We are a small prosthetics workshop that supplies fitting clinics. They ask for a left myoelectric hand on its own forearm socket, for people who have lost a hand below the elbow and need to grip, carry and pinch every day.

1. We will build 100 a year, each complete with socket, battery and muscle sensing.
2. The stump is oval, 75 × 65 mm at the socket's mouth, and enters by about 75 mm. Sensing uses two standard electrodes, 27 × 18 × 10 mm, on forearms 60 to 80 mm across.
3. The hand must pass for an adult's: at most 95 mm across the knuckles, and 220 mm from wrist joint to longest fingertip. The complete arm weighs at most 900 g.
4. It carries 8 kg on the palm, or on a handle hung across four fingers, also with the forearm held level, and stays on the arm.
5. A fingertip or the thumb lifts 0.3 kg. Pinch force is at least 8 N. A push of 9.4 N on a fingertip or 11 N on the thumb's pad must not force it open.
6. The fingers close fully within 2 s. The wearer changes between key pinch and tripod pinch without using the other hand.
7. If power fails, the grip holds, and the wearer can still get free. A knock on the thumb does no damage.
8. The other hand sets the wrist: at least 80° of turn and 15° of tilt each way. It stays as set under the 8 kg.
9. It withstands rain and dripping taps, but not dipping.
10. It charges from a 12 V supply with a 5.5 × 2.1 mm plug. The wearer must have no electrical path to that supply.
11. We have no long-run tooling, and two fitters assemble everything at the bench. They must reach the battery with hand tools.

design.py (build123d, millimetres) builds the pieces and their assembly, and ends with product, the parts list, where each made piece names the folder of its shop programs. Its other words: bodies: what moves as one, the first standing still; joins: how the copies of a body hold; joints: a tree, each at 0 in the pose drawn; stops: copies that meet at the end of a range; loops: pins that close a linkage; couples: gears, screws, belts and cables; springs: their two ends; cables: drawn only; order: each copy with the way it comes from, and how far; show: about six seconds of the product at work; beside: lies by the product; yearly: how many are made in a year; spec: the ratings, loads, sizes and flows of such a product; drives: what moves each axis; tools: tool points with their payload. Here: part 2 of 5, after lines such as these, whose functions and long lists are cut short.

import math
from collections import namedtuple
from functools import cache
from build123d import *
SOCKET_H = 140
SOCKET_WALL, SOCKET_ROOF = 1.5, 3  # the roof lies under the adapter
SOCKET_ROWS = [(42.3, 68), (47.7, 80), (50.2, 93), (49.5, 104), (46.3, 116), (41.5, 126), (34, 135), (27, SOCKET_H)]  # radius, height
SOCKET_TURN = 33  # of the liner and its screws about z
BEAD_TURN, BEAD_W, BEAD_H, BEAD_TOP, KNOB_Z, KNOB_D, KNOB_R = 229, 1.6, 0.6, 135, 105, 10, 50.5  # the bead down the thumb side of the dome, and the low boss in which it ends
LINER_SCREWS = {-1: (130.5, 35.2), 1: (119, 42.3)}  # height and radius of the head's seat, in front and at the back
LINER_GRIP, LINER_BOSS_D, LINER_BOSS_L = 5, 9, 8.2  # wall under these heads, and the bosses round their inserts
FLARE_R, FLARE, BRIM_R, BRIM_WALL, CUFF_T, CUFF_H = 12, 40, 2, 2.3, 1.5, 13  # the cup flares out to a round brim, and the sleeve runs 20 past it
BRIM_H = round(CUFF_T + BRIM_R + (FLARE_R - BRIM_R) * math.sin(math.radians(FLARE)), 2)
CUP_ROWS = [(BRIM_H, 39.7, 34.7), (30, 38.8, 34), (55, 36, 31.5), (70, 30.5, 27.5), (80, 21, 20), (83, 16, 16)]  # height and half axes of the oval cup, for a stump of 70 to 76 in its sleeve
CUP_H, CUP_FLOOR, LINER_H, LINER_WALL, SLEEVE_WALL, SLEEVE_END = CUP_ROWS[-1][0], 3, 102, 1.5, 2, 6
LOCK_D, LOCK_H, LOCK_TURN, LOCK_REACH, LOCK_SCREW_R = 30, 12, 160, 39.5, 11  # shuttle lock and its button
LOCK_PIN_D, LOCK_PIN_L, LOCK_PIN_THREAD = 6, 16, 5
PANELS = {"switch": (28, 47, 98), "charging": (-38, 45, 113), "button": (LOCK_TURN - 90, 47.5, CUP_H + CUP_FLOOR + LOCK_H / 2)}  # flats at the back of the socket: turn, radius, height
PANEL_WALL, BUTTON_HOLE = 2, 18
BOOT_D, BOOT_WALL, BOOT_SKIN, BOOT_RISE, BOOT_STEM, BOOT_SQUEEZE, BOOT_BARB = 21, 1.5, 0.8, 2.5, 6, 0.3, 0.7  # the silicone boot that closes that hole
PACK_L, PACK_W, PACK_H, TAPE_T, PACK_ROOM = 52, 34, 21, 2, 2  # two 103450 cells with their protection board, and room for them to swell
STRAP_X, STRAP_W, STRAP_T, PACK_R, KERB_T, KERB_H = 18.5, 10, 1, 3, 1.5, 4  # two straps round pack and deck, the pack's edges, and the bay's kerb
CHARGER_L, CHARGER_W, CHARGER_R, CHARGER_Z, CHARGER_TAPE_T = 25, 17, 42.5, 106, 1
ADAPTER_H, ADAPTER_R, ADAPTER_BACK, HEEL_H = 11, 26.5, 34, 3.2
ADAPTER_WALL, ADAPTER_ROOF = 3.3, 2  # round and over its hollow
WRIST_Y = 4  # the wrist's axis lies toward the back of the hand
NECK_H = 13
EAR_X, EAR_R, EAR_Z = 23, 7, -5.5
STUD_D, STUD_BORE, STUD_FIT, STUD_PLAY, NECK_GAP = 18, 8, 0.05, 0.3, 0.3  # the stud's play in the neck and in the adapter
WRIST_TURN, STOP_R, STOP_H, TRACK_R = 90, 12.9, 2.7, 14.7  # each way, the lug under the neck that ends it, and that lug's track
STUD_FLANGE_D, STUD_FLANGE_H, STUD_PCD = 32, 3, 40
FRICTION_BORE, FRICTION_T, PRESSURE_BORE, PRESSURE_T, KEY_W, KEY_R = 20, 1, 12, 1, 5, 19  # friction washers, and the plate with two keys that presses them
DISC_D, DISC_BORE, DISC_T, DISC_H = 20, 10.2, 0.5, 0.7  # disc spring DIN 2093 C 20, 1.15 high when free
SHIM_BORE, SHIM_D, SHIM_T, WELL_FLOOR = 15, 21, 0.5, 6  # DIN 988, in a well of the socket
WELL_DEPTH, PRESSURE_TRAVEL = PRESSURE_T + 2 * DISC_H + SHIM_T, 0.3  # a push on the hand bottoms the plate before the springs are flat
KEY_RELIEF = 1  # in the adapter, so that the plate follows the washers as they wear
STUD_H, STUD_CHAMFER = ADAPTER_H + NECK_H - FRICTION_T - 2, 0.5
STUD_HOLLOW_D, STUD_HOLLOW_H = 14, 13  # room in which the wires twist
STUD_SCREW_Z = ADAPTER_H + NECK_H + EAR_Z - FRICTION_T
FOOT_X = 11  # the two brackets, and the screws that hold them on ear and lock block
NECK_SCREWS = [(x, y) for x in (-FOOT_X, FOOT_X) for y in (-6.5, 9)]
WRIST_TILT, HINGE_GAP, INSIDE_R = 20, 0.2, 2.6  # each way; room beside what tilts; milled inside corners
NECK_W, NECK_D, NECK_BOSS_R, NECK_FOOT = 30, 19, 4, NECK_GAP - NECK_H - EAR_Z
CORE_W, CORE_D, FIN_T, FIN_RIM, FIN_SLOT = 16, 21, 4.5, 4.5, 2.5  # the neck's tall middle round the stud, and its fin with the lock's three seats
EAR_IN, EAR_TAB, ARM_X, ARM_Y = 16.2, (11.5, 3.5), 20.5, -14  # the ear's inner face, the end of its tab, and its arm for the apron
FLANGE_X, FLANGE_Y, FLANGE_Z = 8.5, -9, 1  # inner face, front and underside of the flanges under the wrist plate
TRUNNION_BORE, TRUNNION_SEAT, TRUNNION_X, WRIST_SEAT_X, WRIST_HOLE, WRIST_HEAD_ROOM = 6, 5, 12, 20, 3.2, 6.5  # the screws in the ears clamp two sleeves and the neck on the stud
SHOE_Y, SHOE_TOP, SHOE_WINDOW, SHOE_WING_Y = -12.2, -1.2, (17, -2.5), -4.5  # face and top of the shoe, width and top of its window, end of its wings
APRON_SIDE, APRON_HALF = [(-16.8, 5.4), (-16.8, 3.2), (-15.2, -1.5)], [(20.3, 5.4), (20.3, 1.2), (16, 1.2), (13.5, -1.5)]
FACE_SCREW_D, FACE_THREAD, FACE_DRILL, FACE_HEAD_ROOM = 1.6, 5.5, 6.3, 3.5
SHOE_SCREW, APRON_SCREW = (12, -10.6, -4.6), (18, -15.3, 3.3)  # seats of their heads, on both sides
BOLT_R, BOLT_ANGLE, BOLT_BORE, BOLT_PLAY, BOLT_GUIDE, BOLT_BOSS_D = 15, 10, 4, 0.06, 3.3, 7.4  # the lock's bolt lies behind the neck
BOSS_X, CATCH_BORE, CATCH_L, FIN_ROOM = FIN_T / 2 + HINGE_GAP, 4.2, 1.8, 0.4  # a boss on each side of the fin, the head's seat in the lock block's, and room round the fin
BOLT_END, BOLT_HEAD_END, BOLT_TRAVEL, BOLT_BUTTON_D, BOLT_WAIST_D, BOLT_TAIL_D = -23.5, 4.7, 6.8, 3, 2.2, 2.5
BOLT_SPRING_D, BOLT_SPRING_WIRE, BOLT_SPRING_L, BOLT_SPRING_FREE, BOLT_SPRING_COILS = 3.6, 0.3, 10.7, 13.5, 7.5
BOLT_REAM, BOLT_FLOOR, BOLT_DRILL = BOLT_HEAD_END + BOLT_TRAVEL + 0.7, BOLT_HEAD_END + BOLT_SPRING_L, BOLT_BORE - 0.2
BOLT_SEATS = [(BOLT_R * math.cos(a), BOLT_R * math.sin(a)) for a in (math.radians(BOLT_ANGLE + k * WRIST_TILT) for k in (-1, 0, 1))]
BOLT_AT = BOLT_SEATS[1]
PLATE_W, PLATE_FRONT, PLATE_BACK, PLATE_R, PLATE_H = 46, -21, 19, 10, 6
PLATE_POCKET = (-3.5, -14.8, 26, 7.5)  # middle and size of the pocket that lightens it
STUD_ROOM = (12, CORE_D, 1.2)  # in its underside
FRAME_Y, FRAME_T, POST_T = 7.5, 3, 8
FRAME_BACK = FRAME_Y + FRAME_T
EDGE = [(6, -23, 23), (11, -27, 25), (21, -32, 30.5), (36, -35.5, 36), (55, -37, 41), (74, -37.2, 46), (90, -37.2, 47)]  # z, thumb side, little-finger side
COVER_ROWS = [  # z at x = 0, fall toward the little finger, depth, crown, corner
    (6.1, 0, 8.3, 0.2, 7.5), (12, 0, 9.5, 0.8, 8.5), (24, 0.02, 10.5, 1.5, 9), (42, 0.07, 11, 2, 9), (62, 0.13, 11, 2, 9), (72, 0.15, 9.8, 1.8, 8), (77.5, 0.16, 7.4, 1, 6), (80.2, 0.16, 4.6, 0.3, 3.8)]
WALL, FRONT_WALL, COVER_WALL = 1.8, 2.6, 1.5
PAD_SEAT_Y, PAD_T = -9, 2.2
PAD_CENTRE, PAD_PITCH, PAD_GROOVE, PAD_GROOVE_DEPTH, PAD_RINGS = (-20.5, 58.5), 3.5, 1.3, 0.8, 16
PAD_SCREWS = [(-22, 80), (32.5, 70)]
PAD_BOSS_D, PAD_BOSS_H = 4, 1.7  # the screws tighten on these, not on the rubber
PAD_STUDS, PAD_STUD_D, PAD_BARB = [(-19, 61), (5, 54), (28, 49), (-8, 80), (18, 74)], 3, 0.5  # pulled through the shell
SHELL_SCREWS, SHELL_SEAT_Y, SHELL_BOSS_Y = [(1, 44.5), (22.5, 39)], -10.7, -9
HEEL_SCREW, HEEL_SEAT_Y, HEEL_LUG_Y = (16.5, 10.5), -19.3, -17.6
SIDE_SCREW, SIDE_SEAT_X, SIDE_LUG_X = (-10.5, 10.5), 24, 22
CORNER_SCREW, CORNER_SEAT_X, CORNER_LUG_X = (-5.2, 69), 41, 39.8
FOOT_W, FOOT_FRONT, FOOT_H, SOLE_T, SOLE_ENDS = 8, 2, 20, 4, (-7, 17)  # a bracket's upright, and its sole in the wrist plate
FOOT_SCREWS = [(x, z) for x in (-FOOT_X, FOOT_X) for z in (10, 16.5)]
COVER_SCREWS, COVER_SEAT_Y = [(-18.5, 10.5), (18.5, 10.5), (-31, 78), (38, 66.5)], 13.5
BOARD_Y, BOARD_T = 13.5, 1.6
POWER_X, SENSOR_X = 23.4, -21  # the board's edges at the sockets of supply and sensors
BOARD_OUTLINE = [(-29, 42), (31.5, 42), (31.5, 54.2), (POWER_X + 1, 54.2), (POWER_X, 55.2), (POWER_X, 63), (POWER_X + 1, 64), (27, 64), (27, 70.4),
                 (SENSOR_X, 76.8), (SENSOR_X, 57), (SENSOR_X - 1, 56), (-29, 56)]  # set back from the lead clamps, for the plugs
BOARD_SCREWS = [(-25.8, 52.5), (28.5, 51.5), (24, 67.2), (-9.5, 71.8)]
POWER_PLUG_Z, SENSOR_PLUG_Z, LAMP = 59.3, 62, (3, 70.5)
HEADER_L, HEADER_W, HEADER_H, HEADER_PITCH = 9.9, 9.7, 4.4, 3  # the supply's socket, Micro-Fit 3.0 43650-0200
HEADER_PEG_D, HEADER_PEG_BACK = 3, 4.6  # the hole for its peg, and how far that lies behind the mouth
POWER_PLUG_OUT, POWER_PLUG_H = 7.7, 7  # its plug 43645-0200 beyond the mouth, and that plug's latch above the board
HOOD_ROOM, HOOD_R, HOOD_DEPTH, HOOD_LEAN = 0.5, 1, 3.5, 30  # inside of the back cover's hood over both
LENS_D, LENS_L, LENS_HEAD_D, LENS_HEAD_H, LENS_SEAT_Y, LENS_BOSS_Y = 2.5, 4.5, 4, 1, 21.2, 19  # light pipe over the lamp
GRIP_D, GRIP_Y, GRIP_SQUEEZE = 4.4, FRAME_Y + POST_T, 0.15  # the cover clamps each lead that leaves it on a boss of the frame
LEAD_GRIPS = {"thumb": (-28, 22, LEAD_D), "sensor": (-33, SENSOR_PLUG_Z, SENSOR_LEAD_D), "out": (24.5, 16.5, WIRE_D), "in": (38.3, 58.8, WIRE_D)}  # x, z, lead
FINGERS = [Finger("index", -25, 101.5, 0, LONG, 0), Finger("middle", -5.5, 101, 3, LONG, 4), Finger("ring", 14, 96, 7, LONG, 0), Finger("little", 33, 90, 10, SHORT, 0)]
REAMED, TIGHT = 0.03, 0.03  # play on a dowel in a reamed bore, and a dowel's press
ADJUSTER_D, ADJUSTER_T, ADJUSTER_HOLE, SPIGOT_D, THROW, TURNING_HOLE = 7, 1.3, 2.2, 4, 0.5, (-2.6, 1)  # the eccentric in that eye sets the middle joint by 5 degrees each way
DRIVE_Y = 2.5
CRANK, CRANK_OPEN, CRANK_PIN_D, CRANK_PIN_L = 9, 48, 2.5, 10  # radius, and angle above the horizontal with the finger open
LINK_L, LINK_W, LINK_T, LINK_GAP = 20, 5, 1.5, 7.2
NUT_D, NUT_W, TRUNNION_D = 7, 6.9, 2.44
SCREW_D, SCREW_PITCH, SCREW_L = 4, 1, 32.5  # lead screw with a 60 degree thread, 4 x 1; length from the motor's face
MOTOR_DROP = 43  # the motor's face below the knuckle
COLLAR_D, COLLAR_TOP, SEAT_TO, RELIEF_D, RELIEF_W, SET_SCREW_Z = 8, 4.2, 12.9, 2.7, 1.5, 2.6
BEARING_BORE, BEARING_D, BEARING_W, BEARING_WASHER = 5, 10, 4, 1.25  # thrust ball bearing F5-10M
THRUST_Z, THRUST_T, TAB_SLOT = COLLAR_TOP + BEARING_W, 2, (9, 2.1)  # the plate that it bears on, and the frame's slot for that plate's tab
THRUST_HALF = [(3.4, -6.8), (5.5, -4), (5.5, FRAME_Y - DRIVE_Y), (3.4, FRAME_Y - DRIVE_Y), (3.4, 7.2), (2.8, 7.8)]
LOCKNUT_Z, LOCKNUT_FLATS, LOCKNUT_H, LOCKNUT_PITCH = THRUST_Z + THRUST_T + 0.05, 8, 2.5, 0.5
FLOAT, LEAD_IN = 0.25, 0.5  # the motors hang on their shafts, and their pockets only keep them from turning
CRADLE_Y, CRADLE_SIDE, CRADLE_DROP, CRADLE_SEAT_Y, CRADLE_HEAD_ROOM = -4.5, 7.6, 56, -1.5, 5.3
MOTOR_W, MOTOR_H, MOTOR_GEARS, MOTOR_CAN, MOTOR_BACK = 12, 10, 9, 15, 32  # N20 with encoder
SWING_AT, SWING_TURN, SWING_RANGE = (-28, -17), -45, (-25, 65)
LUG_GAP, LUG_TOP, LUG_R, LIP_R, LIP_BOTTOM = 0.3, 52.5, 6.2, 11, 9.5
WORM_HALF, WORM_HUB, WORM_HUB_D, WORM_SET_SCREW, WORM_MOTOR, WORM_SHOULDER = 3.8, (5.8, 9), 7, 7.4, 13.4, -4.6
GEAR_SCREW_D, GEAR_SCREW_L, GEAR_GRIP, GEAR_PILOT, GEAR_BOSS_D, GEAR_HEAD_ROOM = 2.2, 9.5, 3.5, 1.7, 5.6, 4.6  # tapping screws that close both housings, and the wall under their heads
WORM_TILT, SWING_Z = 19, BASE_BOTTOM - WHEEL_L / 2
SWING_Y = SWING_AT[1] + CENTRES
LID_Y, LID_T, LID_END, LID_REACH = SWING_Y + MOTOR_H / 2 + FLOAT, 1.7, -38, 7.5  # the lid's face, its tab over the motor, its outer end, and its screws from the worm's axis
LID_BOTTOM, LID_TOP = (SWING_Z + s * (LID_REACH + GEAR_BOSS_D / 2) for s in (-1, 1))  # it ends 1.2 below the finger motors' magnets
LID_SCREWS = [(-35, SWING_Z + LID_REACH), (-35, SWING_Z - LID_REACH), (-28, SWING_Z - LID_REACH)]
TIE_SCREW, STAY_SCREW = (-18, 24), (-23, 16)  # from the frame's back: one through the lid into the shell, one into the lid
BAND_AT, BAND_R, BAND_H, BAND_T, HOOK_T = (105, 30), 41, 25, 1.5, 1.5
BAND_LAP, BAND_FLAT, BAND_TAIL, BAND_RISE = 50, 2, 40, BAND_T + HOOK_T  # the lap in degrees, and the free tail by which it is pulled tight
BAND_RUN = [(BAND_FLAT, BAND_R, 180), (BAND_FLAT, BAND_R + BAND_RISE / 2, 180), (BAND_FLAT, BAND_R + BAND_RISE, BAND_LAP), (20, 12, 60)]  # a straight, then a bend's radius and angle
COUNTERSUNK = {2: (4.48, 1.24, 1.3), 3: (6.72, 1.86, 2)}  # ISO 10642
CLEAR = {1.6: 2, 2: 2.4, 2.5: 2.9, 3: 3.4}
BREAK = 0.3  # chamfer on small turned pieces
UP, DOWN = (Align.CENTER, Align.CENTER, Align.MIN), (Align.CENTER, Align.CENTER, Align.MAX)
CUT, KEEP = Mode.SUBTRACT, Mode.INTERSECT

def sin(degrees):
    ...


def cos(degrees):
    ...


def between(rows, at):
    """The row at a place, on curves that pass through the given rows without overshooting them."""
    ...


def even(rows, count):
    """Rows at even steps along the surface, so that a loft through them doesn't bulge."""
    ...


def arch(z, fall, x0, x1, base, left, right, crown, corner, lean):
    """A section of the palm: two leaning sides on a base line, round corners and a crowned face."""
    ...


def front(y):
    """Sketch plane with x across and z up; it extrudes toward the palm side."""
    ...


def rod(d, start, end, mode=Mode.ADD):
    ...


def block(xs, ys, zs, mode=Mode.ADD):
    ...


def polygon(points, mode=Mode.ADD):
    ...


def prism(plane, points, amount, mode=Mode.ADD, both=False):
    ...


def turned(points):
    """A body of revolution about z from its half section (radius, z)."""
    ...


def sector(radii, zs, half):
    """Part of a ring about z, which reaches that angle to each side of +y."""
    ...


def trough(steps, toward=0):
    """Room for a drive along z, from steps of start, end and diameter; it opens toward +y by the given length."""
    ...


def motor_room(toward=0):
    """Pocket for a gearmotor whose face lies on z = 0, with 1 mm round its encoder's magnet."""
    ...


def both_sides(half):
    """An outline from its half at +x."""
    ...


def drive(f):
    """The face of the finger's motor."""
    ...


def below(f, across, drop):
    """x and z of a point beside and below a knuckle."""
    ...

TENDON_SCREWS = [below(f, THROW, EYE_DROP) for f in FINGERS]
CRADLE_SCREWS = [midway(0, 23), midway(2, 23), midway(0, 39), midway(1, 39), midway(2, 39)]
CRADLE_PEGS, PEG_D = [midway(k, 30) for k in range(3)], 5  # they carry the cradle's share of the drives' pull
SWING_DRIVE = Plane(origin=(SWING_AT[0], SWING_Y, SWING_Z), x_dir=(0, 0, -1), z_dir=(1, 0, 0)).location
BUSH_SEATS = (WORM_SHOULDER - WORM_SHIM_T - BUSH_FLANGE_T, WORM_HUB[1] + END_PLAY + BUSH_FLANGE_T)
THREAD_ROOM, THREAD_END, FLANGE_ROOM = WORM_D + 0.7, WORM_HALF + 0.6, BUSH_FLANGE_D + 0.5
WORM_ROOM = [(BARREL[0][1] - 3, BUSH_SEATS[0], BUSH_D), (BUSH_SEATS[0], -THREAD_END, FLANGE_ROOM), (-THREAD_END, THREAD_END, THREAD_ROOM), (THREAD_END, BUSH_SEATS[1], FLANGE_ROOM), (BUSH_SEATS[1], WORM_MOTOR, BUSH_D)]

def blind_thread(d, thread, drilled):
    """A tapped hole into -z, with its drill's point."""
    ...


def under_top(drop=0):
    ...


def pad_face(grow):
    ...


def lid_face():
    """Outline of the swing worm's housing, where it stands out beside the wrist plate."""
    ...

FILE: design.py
def make_swing_lid():
    """Holds the swing worm's bushes down by two saddles. It is screwed to the shell on both sides of the worm, and clamped between shell and frame."""
    face, half, foot, (tx, tz) = SWING_AT[0] + WORM_MOTOR - 0.8, THREAD_ROOM / 2 - 0.15, PLATE_H + LUG_GAP, TIE_SCREW
    rim = [(between(EDGE, z)[1], z) for z in (LID_TOP, 21, 16, 11, foot)]
    with BuildPart() as lid:
        extrude(front(LID_Y) * lid_face(), amount=GEAR_GRIP, dir=(0, 1, 0))
        prism(front(FRAME_Y), [*rim, (face, foot), (face, LID_TOP)], FRAME_Y - LID_Y)
        prism(front(FRAME_Y), [(tx - 3, tz), (face, tz), (face, tz + 3), (tx - 1.5, tz + 3), (tx - 3, LID_TOP)], FRAME_Y - LID_Y)  # ear for the tie screw
        prism(Plane.XY.offset(SWING_Z - half), [(LID_END, SWING_Y + 0.2), (LID_END, LID_Y + GEAR_GRIP), (rim[0][0], FRAME_Y), (face, FRAME_Y), (face, SWING_Y + 0.2)], 2 * half)  # saddles and spine
        block((face - 1, -5), (LID_Y, LID_Y + LID_T), (SWING_Z - MOTOR_W / 2, SWING_Z + MOTOR_W / 2))
        block([SWING_AT[0] + z for z in BUSH_SEATS], (SWING_Y, SWING_Y + 3), (LID_BOTTOM, LID_TOP), CUT)
        with Locations(SWING_DRIVE):
            add(trough(WORM_ROOM), mode=CUT)
        for x, z in LID_SCREWS:
            rod(CLEAR[2], (x, LID_Y, z), (x, FRAME_Y, z), CUT)
        rod(CLEAR[2.5], (tx, LID_Y, tz), (tx, FRAME_Y, tz), CUT)
        for (x, z), depth in ((STAY_SCREW, 5.6), (COVER_SCREWS[0], 1)):  # for an insert, and for the tip of the cover's screw
            rod(3.5, (x, FRAME_Y, z), (x, FRAME_Y - depth, z), CUT)
    return lid.part


def make_palm_pad():
    with BuildPart() as pad:
        extrude(front(PAD_SEAT_Y) * pad_face(0), amount=PAD_T, dir=(0, -1, 0))
        chamfer(pad.faces().sort_by(Axis.Y)[0].edges(), 0.4)
        with BuildSketch(front(PAD_SEAT_Y - PAD_T)):
            with Locations(PAD_CENTRE):
                for k in range(PAD_RINGS - 1, 0, -1):
                    Circle(k * PAD_PITCH + PAD_GROOVE / 2)
                    Circle(k * PAD_PITCH - PAD_GROOVE / 2, mode=CUT)
                Circle(PAD_GROOVE * 0.7)
            polygon([(-28.5, 50), (38, 38), (38, 64), (29, 66.5), (27, 73.5), (8, 78), (-6, 81.5), (-17, 81), (-19, 76.5), (-28.5, 75.5)], KEEP)  # a plain margin along the top and round the screws
        extrude(amount=-PAD_GROOVE_DEPTH, mode=CUT)
        with Locations(*[Pos(x, PAD_SEAT_Y - PAD_T, z) * Rot(90, 0, 0) for x, z in PAD_SCREWS]):
            CounterSinkHole(PAD_BOSS_D / 2, COUNTERSUNK[2][0] / 2, PAD_T + 1, 90)
        r = PAD_STUD_D / 2
        with Locations(*[Pos(x, PAD_SEAT_Y, z) * Rot(-90, 0, 0) for x, z in PAD_STUDS]):
            add(turned([(0, 0), (r, 0), (r, WALL), (r + PAD_BARB, WALL), (r + PAD_BARB, WALL + 0.4), (r - 0.6, WALL + 2), (0, WALL + 2)]))
    return pad.part


def thrust_slot():
    """Takes a thrust plate's tapered nose, and backs the plate against the screw's pull."""
    (nose, _), (side, knee), (_, top) = THRUST_HALF[:3]
    z0, z1 = THRUST_Z - 0.3, THRUST_Z + THRUST_T + 0.05
    with BuildPart() as slot:
        prism(Plane.XY.offset(z0), both_sides([(nose, CRADLE_Y - DRIVE_Y), (side + 0.2, knee), (side + 0.2, top)]), z1 - z0)
        prism(Plane.YZ, [(top - LEAD_IN, z0), (top, z0 - LEAD_IN), (top, z1 + LEAD_IN), (top - LEAD_IN, z1)], side + 0.2, both=True)
    return slot.part


def make_drive_cradle():
    """Holds the four thrust plates and motors on the frame, and guides the nuts."""
    index, little, deep = FINGERS[0], FINGERS[3], MOTOR_H / 2 + 0.5
    guide, seat, top = LINK_GAP / 2 + LINK_T + 0.25, THRUST_Z + THRUST_T, FRAME_Y - DRIVE_Y
    with BuildPart() as cradle:
        prism(front(FRAME_Y), [below(index, -CRADLE_SIDE, 5), below(index, -CRADLE_SIDE, CRADLE_DROP), below(FINGERS[1], 0, CRADLE_DROP), below(little, CRADLE_SIDE, CRADLE_DROP), below(little, CRADLE_SIDE, 5)], FRAME_Y - CRADLE_Y)
        chamfer(cradle.faces().sort_by(Axis.Y)[0].edges().sort_by(Axis.X)[::4], 1.5)
        prism(front(20), under_top(), 50, KEEP)
        for f in FINGERS:
            with Locations(drive(f)):
                block((-5, 5), (CRADLE_Y - DRIVE_Y, -deep + 0.2), (MOTOR_DROP - 20, MOTOR_DROP - 9.5))  # apron in front of the nut
        for (x, z), y, d in (*[(at, SHELL_BOSS_Y, 6.5) for at in SHELL_SCREWS], *[(at, PAD_SEAT_Y + WALL, 5.5) for at in PAD_SCREWS]):
            rod(d, (x, CRADLE_Y + 0.5, z), (x, y, z))
        block((CORNER_LUG_X - 5, CORNER_LUG_X), (PAD_SEAT_Y + WALL + 0.2, CORNER_SCREW[0] + 2.5), (CORNER_SCREW[1] - 2.2, CORNER_SCREW[1] + 2.2))
        for x, z in CRADLE_PEGS:
            with Locations(Pos(x, FRAME_Y, z) * Rot(-90, 0, 0)):
                add(turned([(0, 0), (PEG_D / 2 - 0.1, 0), (PEG_D / 2 - 0.1, 2), (PEG_D / 2 - 0.5, 2.5), (0, 2.5)]))
        for f in FINGERS:
            with Locations(drive(f)):
                block((-guide, guide), (-deep + 0.2, top), (seat + LOCKNUT_H + 0.5, MOTOR_DROP), CUT)
                block((-2.5, 2.5), (-deep, -NUT_D / 2 - 0.2), (seat + LOCKNUT_H + 0.5, SCREW_L - 2))  # rail that takes the links' side pull off the screw
                add(trough([(0, COLLAR_TOP - 0.4, COLLAR_D + 0.7), (COLLAR_TOP - 0.4, THRUST_Z, BEARING_D + 0.6), (seat, seat + LOCKNUT_H + 0.5, LOCKNUT_FLATS / cos(30) + 0.6)], top), mode=CUT)
                add(thrust_slot(), mode=CUT)
                add(motor_room(top), mode=CUT)
        rod(1.3, (CORNER_LUG_X, *CORNER_SCREW), (CORNER_LUG_X - 4.4, *CORNER_SCREW), CUT)
        for x, z in CRADLE_SCREWS:
            rod(CLEAR[2.5], (x, CRADLE_Y, z), (x, FRAME_Y, z), CUT)
            rod(CRADLE_HEAD_ROOM, (x, CRADLE_Y, z), (x, CRADLE_SEAT_Y, z), CUT)
        for x, z in COVER_SCREWS[2:]:  # room for their tips
            rod(3.6, (x, FRAME_Y, z), (x, FRAME_Y - 1, z), CUT)
        for x, z in SHELL_SCREWS:
            rod(3.5, (x, SHELL_BOSS_Y, z), (x, SHELL_BOSS_Y + 5.2, z), CUT)
        for x, z in PAD_SCREWS:
            rod(3, (x, PAD_SEAT_Y + WALL, z), (x, PAD_SEAT_Y + WALL + 3.3, z), CUT)
    return cradle.part


@cache
def cover_body(hollow):
    wall, sections = COVER_WALL * hollow, []
    for k, (z, fall, depth, crown, corner) in enumerate(even(COVER_ROWS, 22)):
        z -= wall * (k / 21) ** 6 + 0.5 * (hollow and k == 0)
        x0, x1 = between(EDGE, z + 37 * fall)[1] + 0.2 + wall * 1.15, between(EDGE, z - 42 * fall)[2] - 0.2 - wall * 1.1
        sections.append(arch(z, fall, x0, x1, FRAME_BACK - hollow, FRAME_BACK + depth - wall, FRAME_BACK + depth - wall, crown, corner - wall * 0.8, 2))
    return Solid.make_loft(sections)


def cover_hood(hollow):
    """A low hood over the supply's socket and its latched plug."""
    wall = 0 if hollow else COVER_WALL
    rim = HOOD_ROOM + wall
    with BuildPart() as hood:
        with BuildSketch(front(BOARD_Y + BOARD_T + POWER_PLUG_H + rim)):
            with Locations((POWER_X + (POWER_PLUG_OUT - HEADER_L) / 2, POWER_PLUG_Z)):
                RectangleRounded(HEADER_L + POWER_PLUG_OUT + 2 * rim, HEADER_W + 2 * rim, HOOD_R + wall)
        extrude(amount=HOOD_DEPTH + wall, taper=-HOOD_LEAN)
        if not hollow:
            fillet(hood.faces().sort_by(Axis.Y)[-1].edges(), HOOD_R + wall)
    return hood.part


def make_back_cover():
    with BuildPart() as room:
        add(cover_body(1))
        add(cover_hood(1))
        for x, z in COVER_SCREWS:
            rod(5.6, (x, 0, z), (x, COVER_SEAT_Y, z), CUT)
            rod(7, (x, COVER_SEAT_Y - 1.5, z), (x, 30, z), CUT)
        for x, z, _ in LEAD_GRIPS.values():
            rod(GRIP_D, (x, GRIP_Y, z), (x, 30, z), CUT)
        rod(LENS_HEAD_D + 2.5, (LAMP[0], LENS_BOSS_Y, LAMP[1]), (LAMP[0], 30, LAMP[1]), CUT)
    with BuildPart() as cover:
        add(cover_body(0))
        add(cover_hood(0))
        add(room.part, mode=CUT)
        for x, z in COVER_SCREWS:
            rod(CLEAR[2.5], (x, 0, z), (x, 30, z), CUT)
            rod(5, (x, COVER_SEAT_Y, z), (x, 30, z), CUT)
        for d, y in ((LENS_D, BOARD_Y), (LENS_HEAD_D, LENS_SEAT_Y)):
            rod(d + 0.3, (LAMP[0], y, LAMP[1]), (LAMP[0], 30, LAMP[1]), CUT)
        rod(2 * (BOLT_R + FIN_RIM + FIN_ROOM), *[(s * (FIN_T / 2 + FIN_ROOM), WRIST_Y, EAR_Z) for s in (-1, 1)], CUT)  # room for the neck's fin as the hand tilts back
        x, z = TENDON_SCREWS[-1]  # room for the little finger's adjuster
        rod(ADJUSTER_D + 2 * THROW + 0.6, (x, 0, z), (x, 30, z), CUT)
        for x, z, d in LEAD_GRIPS.values():  # notches for the thumb's lead, the sensor lead and the power loop
            with BuildSketch(Plane.YZ.offset(x + math.copysign(2.5, x))):
                with Locations((FRAME_BACK, z)):
                    RectangleRounded(2 * (GRIP_Y - FRAME_BACK + (1 - GRIP_SQUEEZE) * d), GRIP_D + 0.8, 0.3)
            extrude(amount=5.5, both=True, mode=CUT)
    return cover.part


def make_control_board():
    """Board x runs from the little finger toward the thumb, board y up the hand."""
    with BuildPart() as board:
        with BuildSketch():
            polygon([(-x, z) for x, z in BOARD_OUTLINE])
            with Locations(*[(-x, z) for x, z in BOARD_SCREWS]):
                Circle(1.1, mode=CUT)
            with Locations((HEADER_PEG_BACK - POWER_X, POWER_PLUG_Z)):
                Circle(HEADER_PEG_D / 2, mode=CUT)
        extrude(amount=BOARD_T)
    return board.part

# ---- Wrist and socket

def make_wrist_plate():
    with BuildPart() as plate:
        with BuildSketch():
            with Locations((0, (PLATE_FRONT + PLATE_BACK) / 2)):
                RectangleRounded(PLATE_W, PLATE_BACK - PLATE_FRONT, PLATE_R)
        extrude(amount=PLATE_H)
        chamfer(plate.edges().filter_by(Plane.XY), 0.7)
        for x in (-FOOT_X, FOOT_X):  # pockets for the brackets
            block((x - FOOT_W / 2 - 0.2, x + FOOT_W / 2 + 0.2), (SOLE_ENDS[0] - 0.2, SOLE_ENDS[1] + 0.2), (PLATE_H - SOLE_T, PLATE_H), CUT)
        with BuildSketch(Plane.XY.offset(PLATE_H)):
            with Locations(PLATE_POCKET[:2]):
                RectangleRounded(*PLATE_POCKET[2:], 3)
        extrude(amount=-SOLE_T, mode=CUT)
        prism(Plane.XY.offset(PLATE_H - 1), [(13, HEEL_LUG_Y), (19.1, HEEL_LUG_Y), (20.2, -15.6), (20.2, -13.3), (13, -13.3)], 8.8)  # lugs for the shell
        block((SIDE_LUG_X - 3.3, SIDE_LUG_X), (SIDE_SCREW[0] - 3, SIDE_SCREW[0] + 3.5), (PLATE_H - 1, 13.6))
        rod(3.5, (HEEL_SCREW[0], HEEL_LUG_Y, HEEL_SCREW[1]), (HEEL_SCREW[0], -12, HEEL_SCREW[1]), CUT)
        rod(3, (SIDE_LUG_X, *SIDE_SCREW), (SIDE_LUG_X - 3.3, *SIDE_SCREW), CUT)
        with Locations((0, WRIST_Y, 0)):
            add(turned([(0, -2), (STUD_BORE / 2, -2), (STUD_BORE / 2, PLATE_H - 2), (STUD_BORE / 2 + 2, PLATE_H), (0, PLATE_H)]), mode=CUT)
            Box(*STUD_ROOM, align=UP, mode=CUT)  # room for the stud and the neck's fin as the hand tilts
            Box(FIN_T + 2 * FIN_ROOM, PLATE_BACK, PLATE_H, align=(Align.CENTER, Align.MIN, Align.MIN), mode=CUT)
        rod(BOLT_BOSS_D + 2 * NECK_GAP, *[(s * (EAR_IN + NECK_GAP), WRIST_Y + BOLT_AT[0], EAR_Z + BOLT_AT[1]) for s in (-1, 1)], CUT)  # room for the lock's bosses
        for x, y in NECK_SCREWS:
            rod(CLEAR[3], (x, y + WRIST_Y, 0), (x, y + WRIST_Y, PLATE_H), CUT)
    return plate.part


def make_wrist_bracket():
    """Takes the frame's bending load straight to two screws in the wrist hinge."""
    with BuildPart() as bracket:
        with BuildSketch(Plane.XY.offset(PLATE_H - SOLE_T)):
            with Locations((0, sum(SOLE_ENDS) / 2)):
                RectangleRounded(FOOT_W, SOLE_ENDS[1] - SOLE_ENDS[0], 1)
        extrude(amount=SOLE_T)
        block((-FOOT_W / 2, FOOT_W / 2), (FOOT_FRONT, FRAME_Y), (PLATE_H, FOOT_H))
        with Locations(*[(0, y + WRIST_Y, PLATE_H) for _, y in NECK_SCREWS[:2]]):
            CounterSinkHole(CLEAR[3] / 2, COUNTERSUNK[3][0] / 2, SOLE_T + 1, 90)
        for _, z in FOOT_SCREWS[:2]:
            rod(3, (0, FOOT_FRONT, z), (0, FRAME_Y, z), CUT)
    return bracket.part


def gable(half, under):
    """Side outline of the neck, whose roof an underside of that height meets at full tilt."""
    roof = lambda y: (under - y * sin(WRIST_TILT)) / cos(WRIST_TILT)
    return [(-half, NECK_FOOT), (half, NECK_FOOT), (half, roof(half)), (0, roof(0)), (-half, roof(half))]


def blend(sketch, radius, *corners):
    """Rounds the corners of a sketch that lie nearest to those points."""
    fillet([sketch.vertices().sort_by_distance(corner)[0] for corner in corners], radius)


def face_thread(x, y, z):
    add(Pos(x, y, z) * Rot(90, 0, 0) * blind_thread(FACE_SCREW_D, FACE_THREAD, FACE_DRILL), mode=CUT)


def make_wrist_neck():
    """Screwed to the stud, with which it turns. Its roof ends the hand's tilt, and the foot of its fin ends the turn."""
    lug, top = -NECK_H - EAR_Z - STOP_H, BOLT_SEATS[-1][1]
    seats = Edge.make_circle(BOLT_R, start_angle=BOLT_ANGLE - WRIST_TILT, end_angle=BOLT_ANGLE + WRIST_TILT)
    with BuildPart() as neck:
        with BuildSketch(Plane.YZ) as side:
            polygon(gable(NECK_D / 2, FLANGE_Z))
            Circle(NECK_BOSS_R)
            blend(side, INSIDE_R, (-NECK_BOSS_R, -1), (NECK_BOSS_R, -1))
        extrude(amount=NECK_W / 2, both=True)
        rod(2 * NECK_BOSS_R, (HINGE_GAP - EAR_IN, 0, 0), (EAR_IN - HINGE_GAP, 0, 0))
        prism(Plane.YZ, gable(CORE_D / 2, -EAR_Z - NECK_GAP), CORE_W / 2, both=True)
        with BuildSketch(Plane.YZ) as fin:
            SlotArc(seats, 2 * FIN_RIM)
            polygon([(NECK_BOSS_R, lug), (STOP_R, lug), (STOP_R, top), (NECK_BOSS_R, top)])
            blend(fin, INSIDE_R, (STOP_R, BOLT_SEATS[0][1] - FIN_RIM))
            SlotArc(seats, FIN_SLOT, mode=CUT)
            with Locations(*BOLT_SEATS):
                Circle(BOLT_BORE / 2, mode=CUT)
        extrude(amount=FIN_T / 2, both=True)
        Cylinder(STUD_D / 2, 40, mode=CUT)
        rod(TRUNNION_SEAT, (-EAR_X, 0, 0), (EAR_X, 0, 0), CUT)
        for s in (-1, 1):
            face_thread(s * SHOE_SCREW[0], -NECK_D / 2, SHOE_SCREW[2])
    return neck.part


def hinge_leaf(s):
    """What ear and lock block share: the flange under the wrist plate, a boss for the lock's bolt, the pivot's bore and the tapped holes."""
    top, arch, rim, (by, bz) = -EAR_Z, NECK_BOSS_R + NECK_GAP, BOLT_BOSS_D / 2, BOLT_AT
    with BuildSketch(Plane.YZ.offset(s * FLANGE_X)) as flange:
        polygon([(FLANGE_Y, FLANGE_Z), (by, FLANGE_Z), (by, top), (FLANGE_Y, top)])
        with Locations(BOLT_AT):
            Circle(rim)
        Circle(arch, mode=CUT)
        blend(flange, INSIDE_R, (-arch, FLANGE_Z), (arch, FLANGE_Z), (by - rim, FLANGE_Z), (by - rim, top))
    extrude(Plane.YZ.offset(s * FLANGE_X) * flange.sketch_local, amount=EAR_IN - FLANGE_X, dir=(s, 0, 0))
    rod(BOLT_BOSS_D, (s * BOSS_X, by, bz), (s * FLANGE_X, by, bz))
    rod(TRUNNION_BORE, (0, 0, 0), (s * EAR_X, 0, 0), CUT)
    rod(WRIST_HEAD_ROOM, (s * (WRIST_SEAT_X - NECK_GAP), 0, 0), (s * EAR_X, 0, 0), CUT)
    for _, y in NECK_SCREWS[:2]:
        rod(3, (s * FOOT_X, y, 0), (s * FOOT_X, y, top), CUT)
    face_thread(s * APRON_SCREW[0], ARM_Y, APRON_SCREW[2])


def make_wrist_ear():
    """The hinge's leaf on the little finger's side; its boss holds the head of the lock's bolt, close beside the fin."""
    top = -EAR_Z
    with BuildPart() as ear:
        with BuildSketch(Plane.YZ.offset(EAR_IN)) as cheek:
            Circle(EAR_R)
            polygon([(-EAR_R, 0), (EAR_R, 0), (EAR_R, FLANGE_Z + 1), EAR_TAB, (EAR_TAB[0], top), (-EAR_R, top)])
            polygon(both_sides([(EAR_R, top), (EAR_R, EAR_R)]), CUT)
            blend(cheek, 1.2, EAR_TAB)
            blend(cheek, INSIDE_R, (EAR_R, FLANGE_Z + 1))
        extrude(amount=EAR_X - EAR_IN)
        with BuildSketch(Plane.YZ.offset(EAR_IN)) as arm:
            add(cheek.sketch_local)
            polygon([(ARM_Y, 0), (0, 0), (0, top), (ARM_Y, top)])
            blend(arm, INSIDE_R, (-EAR_R, 0))
        extrude(amount=ARM_X - EAR_IN)
        hinge_leaf(1)
        for d, x in ((BOLT_BORE, BOLT_REAM), (BOLT_DRILL, BOLT_FLOOR)):
            rod(d, (BOSS_X, *BOLT_AT), (x, *BOLT_AT), CUT)
    return ear.part


def make_lock_block():
    """The hinge's leaf on the thumb's side, which holds the other end of the bolt's head, and from which its button stands out; its underside slopes to clear the adapter."""
    top, heel = -EAR_Z, (-EAR_R * sin(WRIST_TILT), -EAR_R * cos(WRIST_TILT))
    toe = (ARM_Y, (-EAR_R - ARM_Y * sin(WRIST_TILT)) / cos(WRIST_TILT))
    with BuildPart() as leaf:
        with BuildSketch(Plane.YZ.offset(-EAR_X)):
            Circle(EAR_R)
            polygon([heel, (EAR_R, 0), (EAR_R, top), (ARM_Y, top), toe])
            polygon(both_sides([(EAR_R, top), (EAR_R, EAR_R)]), CUT)
        extrude(amount=EAR_X - EAR_IN)
        hinge_leaf(-1)
        for d, x in ((CATCH_BORE, BOSS_X + CATCH_L), (BOLT_GUIDE, EAR_IN)):
            rod(d, (-BOSS_X, *BOLT_AT), (-x, *BOLT_AT), CUT)
    return leaf.part


def make_neck_shoe():
    """Covers the neck's front and corners, and wipes the adapter."""
    half, (x, seat, z), window = EAR_IN - HINGE_GAP, SHOE_SCREW, SHOE_WINDOW[0] / 2
    with BuildPart() as shoe:
        block((-half, half), (SHOE_Y, SHOE_WING_Y), (NECK_FOOT, SHOE_TOP))
        fillet(shoe.edges().filter_by(Axis.Z).group_by(Axis.Y)[0], 1.5)
        block((-half, half), (-NECK_D / 2, 0), (SHOE_WINDOW[1], SHOE_TOP), CUT)
        for w, d in ((NECK_W + 0.2, NECK_D), (CORE_W + 0.4, CORE_D + 0.4)):
            Box(w, d, 2 * NECK_H, mode=CUT)
        block((-window, window), (SHOE_Y, 0), (NECK_FOOT, SHOE_WINDOW[1]), CUT)
        for s in (-1, 1):
            rod(CLEAR[FACE_SCREW_D], (s * x, SHOE_Y, z), (s * x, 0, z), CUT)
            rod(FACE_HEAD_ROOM, (s * x, SHOE_Y, z), (s * x, seat, z), CUT)
    return shoe.part


def make_wrist_apron():
    """Ties ear and lock block together in front, and slides over the shoe, so that no sleeve is caught in the hinge."""
    (x, seat, z), (_, top), (_, bottom) = APRON_SCREW, APRON_SIDE[0], APRON_SIDE[-1]
    with BuildPart() as apron:
        with BuildSketch(front(ARM_Y)) as outline:
            polygon(both_sides(APRON_HALF))
            blend(outline, 1.5, *both_sides(APRON_HALF[1:]))
        extrude(amount=5)
        prism(Plane.YZ, [(ARM_Y, top), *APRON_SIDE, (ARM_Y, bottom)], EAR_X, KEEP, both=True)
        for s in (-1, 1):
            prism(Plane.XY.offset(bottom), [(s * (x - 2), seat), (s * EAR_X, seat), (s * EAR_X, seat - 2), (s * (x - 5), seat - 2)], top - bottom, CUT)
            rod(CLEAR[FACE_SCREW_D], (s * x, seat, z), (s * x, 0, z), CUT)
    return apron.part


SHANK_R, JOURNAL_R, SHANK_L, PIVOT_SLEEVE_L = (TRUNNION_SEAT - REAMED) / 2, (TRUNNION_BORE - REAMED) / 2, EAR_IN - HINGE_GAP - TRUNNION_X, WRIST_SEAT_X - TRUNNION_X
PIVOT_SLEEVE_PROFILE = [(SHANK_R - BREAK, 0), (SHANK_R, BREAK), (SHANK_R, SHANK_L), (JOURNAL_R, SHANK_L), (JOURNAL_R, PIVOT_SLEEVE_L)]


def make_pivot_sleeve():
    """The journal on which a leaf of the wrist hinge turns; its shoulder bears on the neck."""
    return turned([(WRIST_HOLE / 2, 0), *PIVOT_SLEEVE_PROFILE, (WRIST_HOLE / 2, PIVOT_SLEEVE_L)])


BOLT_RADIUS, BOLT_WAIST = (BOLT_BORE - BOLT_PLAY) / 2, (-BOSS_X - BOLT_TRAVEL - HINGE_GAP, -BOSS_X - CATCH_L)
BUTTON_PROFILE = [(BOLT_BUTTON_D / 2 - BREAK, BOLT_END), (BOLT_BUTTON_D / 2, BOLT_END + BREAK), (BOLT_BUTTON_D / 2, BOLT_WAIST[0])]
BOLT_PROFILE = [(BOLT_TAIL_D / 2 - BREAK, BOLT_FLOOR - BOLT_TRAVEL), (BOLT_TAIL_D / 2, BOLT_FLOOR - BOLT_TRAVEL - BREAK), (BOLT_TAIL_D / 2, BOLT_HEAD_END), (BOLT_RADIUS - 0.2, BOLT_HEAD_END),
                (BOLT_RADIUS, BOLT_HEAD_END - 0.2), (BOLT_RADIUS, BOLT_WAIST[1] + 0.2), (BOLT_RADIUS - 0.2, BOLT_WAIST[1])]


def make_lock_bolt():
    """Its head passes through a seat of the fin, and stands in both leaves; a push on its end brings the waist into the fin, which passes the slot."""
    return turned([(0, BOLT_END), *BUTTON_PROFILE, *[(BOLT_WAIST_D / 2, z) for z in BOLT_WAIST], *BOLT_PROFILE[::-1], (0, BOLT_PROFILE[0][1])])


def make_bolt_spring():
    return make_ring(BOLT_SPRING_D - 2 * BOLT_SPRING_WIRE, BOLT_SPRING_D, 0, BOLT_SPRING_L)


STUD_PROFILE = [((STUD_D - STUD_FIT) / 2 - STUD_CHAMFER, STUD_H), ((STUD_D - STUD_FIT) / 2, STUD_H - STUD_CHAMFER), ((STUD_D - STUD_FIT) / 2, STUD_FLANGE_H), (STUD_FLANGE_D / 2, STUD_FLANGE_H), (STUD_FLANGE_D / 2, 0)]


def make_wrist_stud():
    """Turns with the hand; its flange is the disc of the wrist's brake."""
    r, hollow = STUD_BORE / 2, STUD_HOLLOW_D / 2
    cone = (hollow - r) * math.tan(math.radians(20))
    with BuildPart() as stud:
        add(turned([*STUD_PROFILE, (hollow + STUD_CHAMFER, 0), (hollow, STUD_CHAMFER), (hollow, STUD_HOLLOW_H), (r, STUD_HOLLOW_H + cone), (r, STUD_H - STUD_CHAMFER), (r + STUD_CHAMFER, STUD_H)]))
        rod(3, (-STUD_D, 0, STUD_SCREW_Z), (STUD_D, 0, STUD_SCREW_Z), CUT)
    return stud.part


def make_pressure_plate():
    with BuildPart() as plate:
        with BuildSketch():
            Circle(STUD_FLANGE_D / 2)
            Rectangle(2 * KEY_R, KEY_W)
            Circle(PRESSURE_BORE / 2, mode=CUT)
        extrude(amount=PRESSURE_T)
    return plate.part


def socket_body(wall=0):
    rows = [(r - wall * (1 + 0.25 * (z > SOCKET_H - 30) + 0.4 * (z > SOCKET_H - 10)), z - wall * (z == SOCKET_H)) for r, z in SOCKET_ROWS]
    with BuildPart() as body:
        with BuildSketch(Plane.XZ):
            with BuildLine():
                Spline(*rows)
                Polyline(rows[-1], (0, rows[-1][1]), (0, rows[0][1]), rows[0])
            make_face()
        revolve(axis=Axis.Z)
    return body.part


def make_wrist_adapter():
    """White plate on the socket's dome, with a raised heel behind the wrist; z = 0 is the top of the socket."""
    r = ADAPTER_R - ADAPTER_WALL
    with BuildSketch(Plane.XY.offset(ADAPTER_H - ADAPTER_ROOF)) as hollow:
        Circle(r)
        Rectangle(2 * r, ADAPTER_BACK - 9, align=(Align.CENTER, Align.MIN))
        with Locations((0, WRIST_Y)):
            Circle(STUD_FLANGE_D / 2 + 2.3, mode=CUT)
            with PolarLocations(STUD_PCD / 2 + 5, 4, 45):
                Rectangle(20, 7.5, mode=CUT)
    with BuildPart() as adapter:
        with BuildSketch(Plane.XY.offset(-14)) as plan:
            with BuildLine():
                CenterArc((0, 0), ADAPTER_R, 180, 180)
                FilletPolyline((ADAPTER_R, 0), (ADAPTER_R, ADAPTER_BACK), (-ADAPTER_R, ADAPTER_BACK), (-ADAPTER_R, 0), radius=6)
            make_face()
        extrude(amount=14 + ADAPTER_H + HEEL_H, dir=(0, 0, 1))
        with BuildSketch(Plane.YZ) as side:
            polygon([(-30, -15), (ADAPTER_BACK - 0.1, -15), (ADAPTER_BACK - 9, ADAPTER_H + HEEL_H - 0.1), (14, ADAPTER_H + HEEL_H - 0.1), (7, ADAPTER_H), (-30, ADAPTER_H)])
            fillet(side.vertices().filter_by(lambda v: v.Y > 10 and v.X > 0), 4)
        extrude(amount=30, both=True, mode=KEEP)
        with BuildSketch(Plane.XZ):  # rounded rim
            polygon([(ADAPTER_R - 1.5, ADAPTER_H - 1.5), (ADAPTER_R + 1, ADAPTER_H - 1.5), (ADAPTER_R + 1, ADAPTER_H + 1), (ADAPTER_R - 1.5, ADAPTER_H + 1)])
            with Locations((ADAPTER_R - 1.55, ADAPTER_H - 1.55)):
                Circle(1.6, mode=CUT)
        revolve(axis=Axis((0, 0, 0), (0, 0, -1)), revolution_arc=180, mode=CUT)
        rod(2 * math.hypot(EAR_X, EAR_R + 1) + 0.8, (0, WRIST_Y, ADAPTER_H), (0, WRIST_Y, 20), CUT)
        with Locations(Pos(0, WRIST_Y, ADAPTER_H) * Rot(0, 0, 45)):  # room for the lock block of a tilted hand
            add(sector((EAR_X, math.hypot(EAR_X, ARM_Y) + NECK_GAP), (0, HEEL_H), 45), mode=CUT)
        with Locations((0, 0, -SOCKET_H)):
            add(socket_body(), mode=CUT)
        extrude(hollow.sketch, amount=-ADAPTER_H - 14, mode=CUT)
        for s in (-1, 1):  # grip scoops
            rod(5.5, (s * (ADAPTER_R + 2.6), -2, 4), (s * (ADAPTER_R + 0.6), 9.5, 6), CUT)
        with Locations((0, WRIST_Y, 0)):
            Cylinder(STUD_FLANGE_D / 2 + 0.3, STUD_FLANGE_H + 2 * FRICTION_T, align=UP, mode=CUT)
            Box(2 * KEY_R + 1, KEY_W + 1, KEY_RELIEF, align=UP, mode=CUT)
            Cylinder((STUD_D + STUD_PLAY) / 2, 20, align=UP, mode=CUT)
            with PolarLocations(STUD_PCD / 2, 4, 45):
                Cylinder(2, 7, align=UP, mode=CUT)
        with BuildSketch(Plane.XY.offset(ADAPTER_H).shift_origin((0, WRIST_Y, ADAPTER_H))):  # track of the neck's lug
            Circle(TRACK_R)
            polygon(both_sides([(20, -20), (20, -FIN_T / 2)]), CUT)
        extrude(amount=-STOP_H - NECK_GAP, mode=CUT)
    return adapter.part


def panel(name):
    """A flat at the back of the socket; z points out, and y down."""
    turn, r, z = PANELS[name]
    return Rot(0, 0, SOCKET_TURN + turn) * Pos(0, r, z) * Rot(-90, 0, 0)


def liner_screw(side):
    z, r = LINER_SCREWS[side]
    return Rot(0, 0, SOCKET_TURN + 90 - side * 90) * Pos(0, r, z) * Rot(-90, 0, 0)


LINER = Rot(0, 0, SOCKET_TURN)
LOCK = Rot(0, 0, LOCK_TURN) * Pos(0, 0, CUP_H + CUP_FLOOR)  # in the liner; +x points to its button
CHARGER = LINER * Pos(CHARGER_R, 0, CHARGER_Z) * Rot(0, -90, 0)
SWITCH, JACK, BOOT = panel("switch"), panel("charging"), panel("button")


def make_socket():
    """Outer shell, which carries the wrist and houses the supply."""
    with BuildPart() as room:
        add(socket_body(SOCKET_WALL))
        block((-60, 60), (-60, 60), (SOCKET_H - SOCKET_ROOF, SOCKET_H), CUT)
        for place, w in ((SWITCH, 26), (JACK, 19)):
            with Locations(place * Pos(0, 0, -PANEL_WALL)):
                Box(w, 19, 12, align=UP, mode=CUT)
        with Locations(BOOT * Pos(0, 0, -PANEL_WALL)):
            Cylinder(BOOT_D / 2 + 2, 12, align=UP, mode=CUT)
        with Locations(*[liner_screw(side) * Pos(0, 0, -LINER_GRIP) for side in LINER_SCREWS]):
            Cylinder(LINER_BOSS_D / 2, 12, align=UP, mode=CUT)
        with Locations(CHARGER):
            Box(CHARGER_W, CHARGER_L, 12, align=DOWN, mode=CUT)
        with Locations((0, WRIST_Y, SOCKET_H - WELL_FLOOR)):  # bosses for the wrist's springs and screws
            Cylinder(STUD_FLANGE_D / 2 + 2, WELL_FLOOR, align=UP, mode=CUT)
            with PolarLocations(STUD_PCD / 2, 4, 45):
                Cylinder(3.5, WELL_FLOOR, align=UP, mode=CUT)
            Box(2 * KEY_R + 4, KEY_W + 4, WELL_FLOOR, align=UP, mode=CUT)
    with BuildPart() as bead:
        add(Rot(0, 0, 90) * socket_body(-BEAD_H))
        block((0, 60), (-BEAD_W / 2, BEAD_W / 2), (KNOB_Z, BEAD_TOP), KEEP)
        with Locations(Pos(KNOB_R, 0, KNOB_Z) * Rot(0, 90, 0)):
            add(turned([(0, -4), (KNOB_D / 2, -4), (KNOB_D / 2, -0.8), (KNOB_D / 2 - 0.8, 0), (0, 0)]))
    with BuildPart() as socket:
        add(socket_body())
        add(bead.part, rotation=(0, 0, BEAD_TURN))
        add(room.part, mode=CUT)
        with Locations(SWITCH):  # cut-out of a KCD1 rocker switch
            Box(22, 16, 10, align=UP, mode=CUT)
            Box(19.2, 12.9, 10, mode=CUT)
        with Locations(JACK):
            Cylinder(7, 10, align=UP, mode=CUT)
            Cylinder(4.1, 10, mode=CUT)
        with Locations(JACK * Pos(0, 0, -PANEL_WALL)):  # seat of its nut
            Cylinder(9.5, 6, align=DOWN, mode=CUT)
        with Locations(liner_screw(1), liner_screw(-1)):
            Cylinder(3.3, 10, align=UP, mode=CUT)
            Cylinder(CLEAR[3] / 2, 10, mode=CUT)
        with Locations((0, WRIST_Y, SOCKET_H)):  # well of the pressure plate and the disc springs
            Hole(SHIM_D / 2 + 0.2, WELL_DEPTH)
            Hole(STUD_FLANGE_D / 2 + 0.3, PRESSURE_T + PRESSURE_TRAVEL)
            Box(2 * KEY_R + 0.6, KEY_W + 0.3, PRESSURE_T + PRESSURE_TRAVEL, align=DOWN, mode=CUT)
            Cylinder(DISC_BORE / 2 - 0.2, WELL_DEPTH, align=DOWN)  # guides the springs
            Hole(STUD_BORE / 2 - 0.3, WELL_FLOOR + 1)
            with PolarLocations(STUD_PCD / 2, 4, 45):
                Hole(CLEAR[3] / 2, WELL_FLOOR + 1)
        with Locations(BOOT):
            Cylinder(BOOT_D / 2 + 0.4, 10, align=UP, mode=CUT)
            Cylinder(BUTTON_HOLE / 2, 10, mode=CUT)
    return socket.part


def make_button_boot():
    """Snaps into the socket's wall and seals it; a finger presses the lock's button through its skin and stem."""
    rim, neck, stem, end = BOOT_D / 2, BUTTON_HOLE / 2 + BOOT_SQUEEZE, BOOT_STEM / 2, LOCK_REACH + 0.5 - PANELS["button"][1]
    barb, bore = BUTTON_HOLE / 2 + BOOT_BARB, neck - BOOT_WALL
    return turned([(0, BOOT_RISE), (stem + 1, BOOT_RISE), (bore, BOOT_WALL), (rim - 0.5, BOOT_WALL), (rim, BOOT_WALL - 0.5), (rim, 0), (neck, 0), (neck, -PANEL_WALL),
                   (barb, -PANEL_WALL), (barb, -PANEL_WALL - 0.5), (bore + 0.7, -PANEL_WALL - 2), (bore, -PANEL_WALL - 2), (bore, BOOT_WALL - BOOT_SKIN),
                   (stem + 1, BOOT_RISE - BOOT_SKIN), (stem, BOOT_RISE - BOOT_SKIN), (stem - 0.2, end), (0, end)])


@cache
def cup_body(wall, end):
    """The inside of the stump's cup, grown by a wall at its sides and at its end."""
    with BuildPart() as cup:
        for z, a, b in even(CUP_ROWS, 12):
            with BuildSketch(Plane.XY.offset(z + end * ((z - BRIM_H) / (CUP_H - BRIM_H)) ** 4)):
                Ellipse(a + wall, b + wall)
        loft()
    return cup.part


FLARE_CENTRE = Vector(CUP_ROWS[0][1] + FLARE_R, BRIM_H)
BRIM_CENTRE = FLARE_CENTRE - Vector(cos(FLARE), sin(FLARE)) * (FLARE_R - BRIM_R)


def bow(centre, radii, start, angle):
    """A band between two arcs."""
    with BuildSketch() as band:
        with BuildLine():
            inside, outside = CenterArc(centre, radii[0], start, angle), CenterArc(centre, radii[1], start, angle)
            Line(inside @ 0, outside @ 0)
            Line(inside @ 1, outside @ 1)
        make_face()
    return band.sketch


def round_mouth(section):
    """A ring of that section round the cup's oval mouth."""
    _, a, b = CUP_ROWS[0]
    with BuildPart() as ring:
        revolve(Plane.XZ * section, Axis.Z)
        scale(by=(1, b / a, 1), about=(0, 0, 0))
    return ring.part


def make_socket_liner():
    """Oval cup for the stump in its sleeve. The lock sits on its end, under a deck for the battery."""
    (lip, z0), deck, wall = SOCKET_ROWS[0], LINER_H - LINER_WALL, LOCK_D / 2 + 1
    rim, bay_l, bay_w = lip - SOCKET_WALL - 0.1, PACK_L + 2 * PACK_ROOM, PACK_W + 2 * PACK_ROOM
    with BuildSketch() as brim:
        add(bow(FLARE_CENTRE, (FLARE_R - BRIM_WALL, FLARE_R), 180, FLARE))
        with Locations(BRIM_CENTRE):
            Circle(BRIM_R)
    with BuildPart() as liner:
        add(cup_body(LINER_WALL, CUP_FLOOR))
        add(turned([(0, z0 - 1.6), (lip, z0 - 1.6), (lip, z0), (rim, z0), (rim, z0 + 1.4), (rim - 0.6, z0 + 2), (rim - 1.6, z0 + 2), (rim - 1.6, z0), (0, z0)]))  # collar, with a spigot in the shell's rim
        with BuildSketch(Plane.XY.offset(deck)):
            RectangleRounded(bay_l + 2 * KERB_T, bay_w + 2 * KERB_T, 2 * KERB_T)
        extrude(amount=LINER_WALL + KERB_H)
        with BuildSketch(Plane.XY.offset(LINER_H)):  # battery bay
            RectangleRounded(bay_l, bay_w, KERB_T)
        extrude(amount=KERB_H, mode=CUT)
        block((-PACK_L / 2, PACK_L / 2), (bay_w / 2, bay_w / 2 + KERB_T), (LINER_H, LINER_H + TAPE_T + PACK_H))  # parts the pack from the tags of switch and charging socket
        with Locations((0, 0, LINER_H)):  # slots for the straps
            with GridLocations(2 * STRAP_X, PACK_W + PACK_ROOM, 2, 2):
                Box(STRAP_W + 1, PACK_ROOM, LINER_WALL, align=DOWN, mode=CUT)
        for s, (z, seat) in LINER_SCREWS.items():  # walls under the deck, and posts for the two screws
            r = seat - LINER_GRIP
            block((-12, 12), sorted((s * wall, s * (wall + 2.5))), (CUP_H - 8, deck))
            prism(Plane.YZ, [(s * wall, CUP_H - 20), (s * 29, CUP_H - 20), (s * 29, deck), (s * wall, deck)], 1.5, both=True)
            prism(Plane.YZ, [(s * (bay_w / 2 + 0.5), deck - 6), (s * 29, deck - 6), (s * (r - LEAD_IN), LINER_H + 10), (s * (r - LEAD_IN), z), (s * (r - LINER_BOSS_L), z), (s * (bay_w / 2 + 0.5), LINER_H + 2)], 3, both=True)
            with Locations(Pos(0, s * r, z) * Rot(s * 90, 0, 0)):
                add(turned([(0, 0), (LINER_BOSS_D / 2 - BREAK, 0), (LINER_BOSS_D / 2, BREAK), (LINER_BOSS_D / 2, LINER_BOSS_L), (0, LINER_BOSS_L)]))
            rod(4, (0, s * r, z), (0, s * (r - 6.2), z), CUT)
        add(cup_body(0, 0), mode=CUT)
        add(round_mouth(brim.sketch))
        with Locations(LOCK * Pos(0, 0, -CUP_FLOOR) * Rot(180, 0, 0)):
            CounterSinkHole(LOCK_PIN_D / 2 + 0.5, LOCK_PIN_D / 2 + 2, CUP_FLOOR + 1, 90)
            with Locations((0, LOCK_SCREW_R), (0, -LOCK_SCREW_R)):
                CounterSinkHole(CLEAR[3] / 2, COUNTERSUNK[3][0] / 2, CUP_FLOOR + 1, 90)
    return liner.part


def make_sensor_band():
    """Strap of loop fabric that wraps the stump and presses the electrodes on its flexor and extensor muscles; it hooks on anywhere, for forearms of 60 to 80."""
    with BuildPart() as band:
        with BuildSketch():
            with BuildLine():
                ends = []
                for out in (0, BAND_T):
                    at, heading = Vector(-BAND_FLAT, -BAND_R - out), Vector(1, 0)
                    for straight, radius, angle in BAND_RUN:
                        arc = JernArc(Line(at, at + heading * straight) @ 1, heading, radius + out, angle)
                        at, heading = arc @ 1, arc % 1
                    ends.append(Line(at, at + heading * BAND_TAIL) @ 1)
                Line((-BAND_FLAT, -BAND_R), (-BAND_FLAT, -BAND_R - BAND_T))
                Line(*ends)
            make_face()
        extrude(amount=BAND_H, dir=(0, 0, 1))
    return band.part


# ---- Fingers

def crank_eye(size):
    """y and z of the crank pin in the first phalanx."""
    return -CRANK * cos(CRANK_OPEN - size.back), CRANK * sin(CRANK_OPEN - size.back)


def barrel(z, half, y0, y1, dome):
    """A section of the first phalanx: flat in front and behind, with half an ellipse for each flank."""
    flat, middle = half - dome, (y0 + y1) / 2
    flanks = [Edge.make_ellipse((y1 - y0) / 2, dome, Plane(origin=(s * flat, middle, z), x_dir=(0, -s, 0), z_dir=(0, 0, 1)), 0, 180) for s in (1, -1)]
    return Wire([flanks[0], Edge.make_line((flat, y1, z), (-flat, y1, z)), flanks[1], Edge.make_line((-flat, y0, z), (flat, y0, z))])
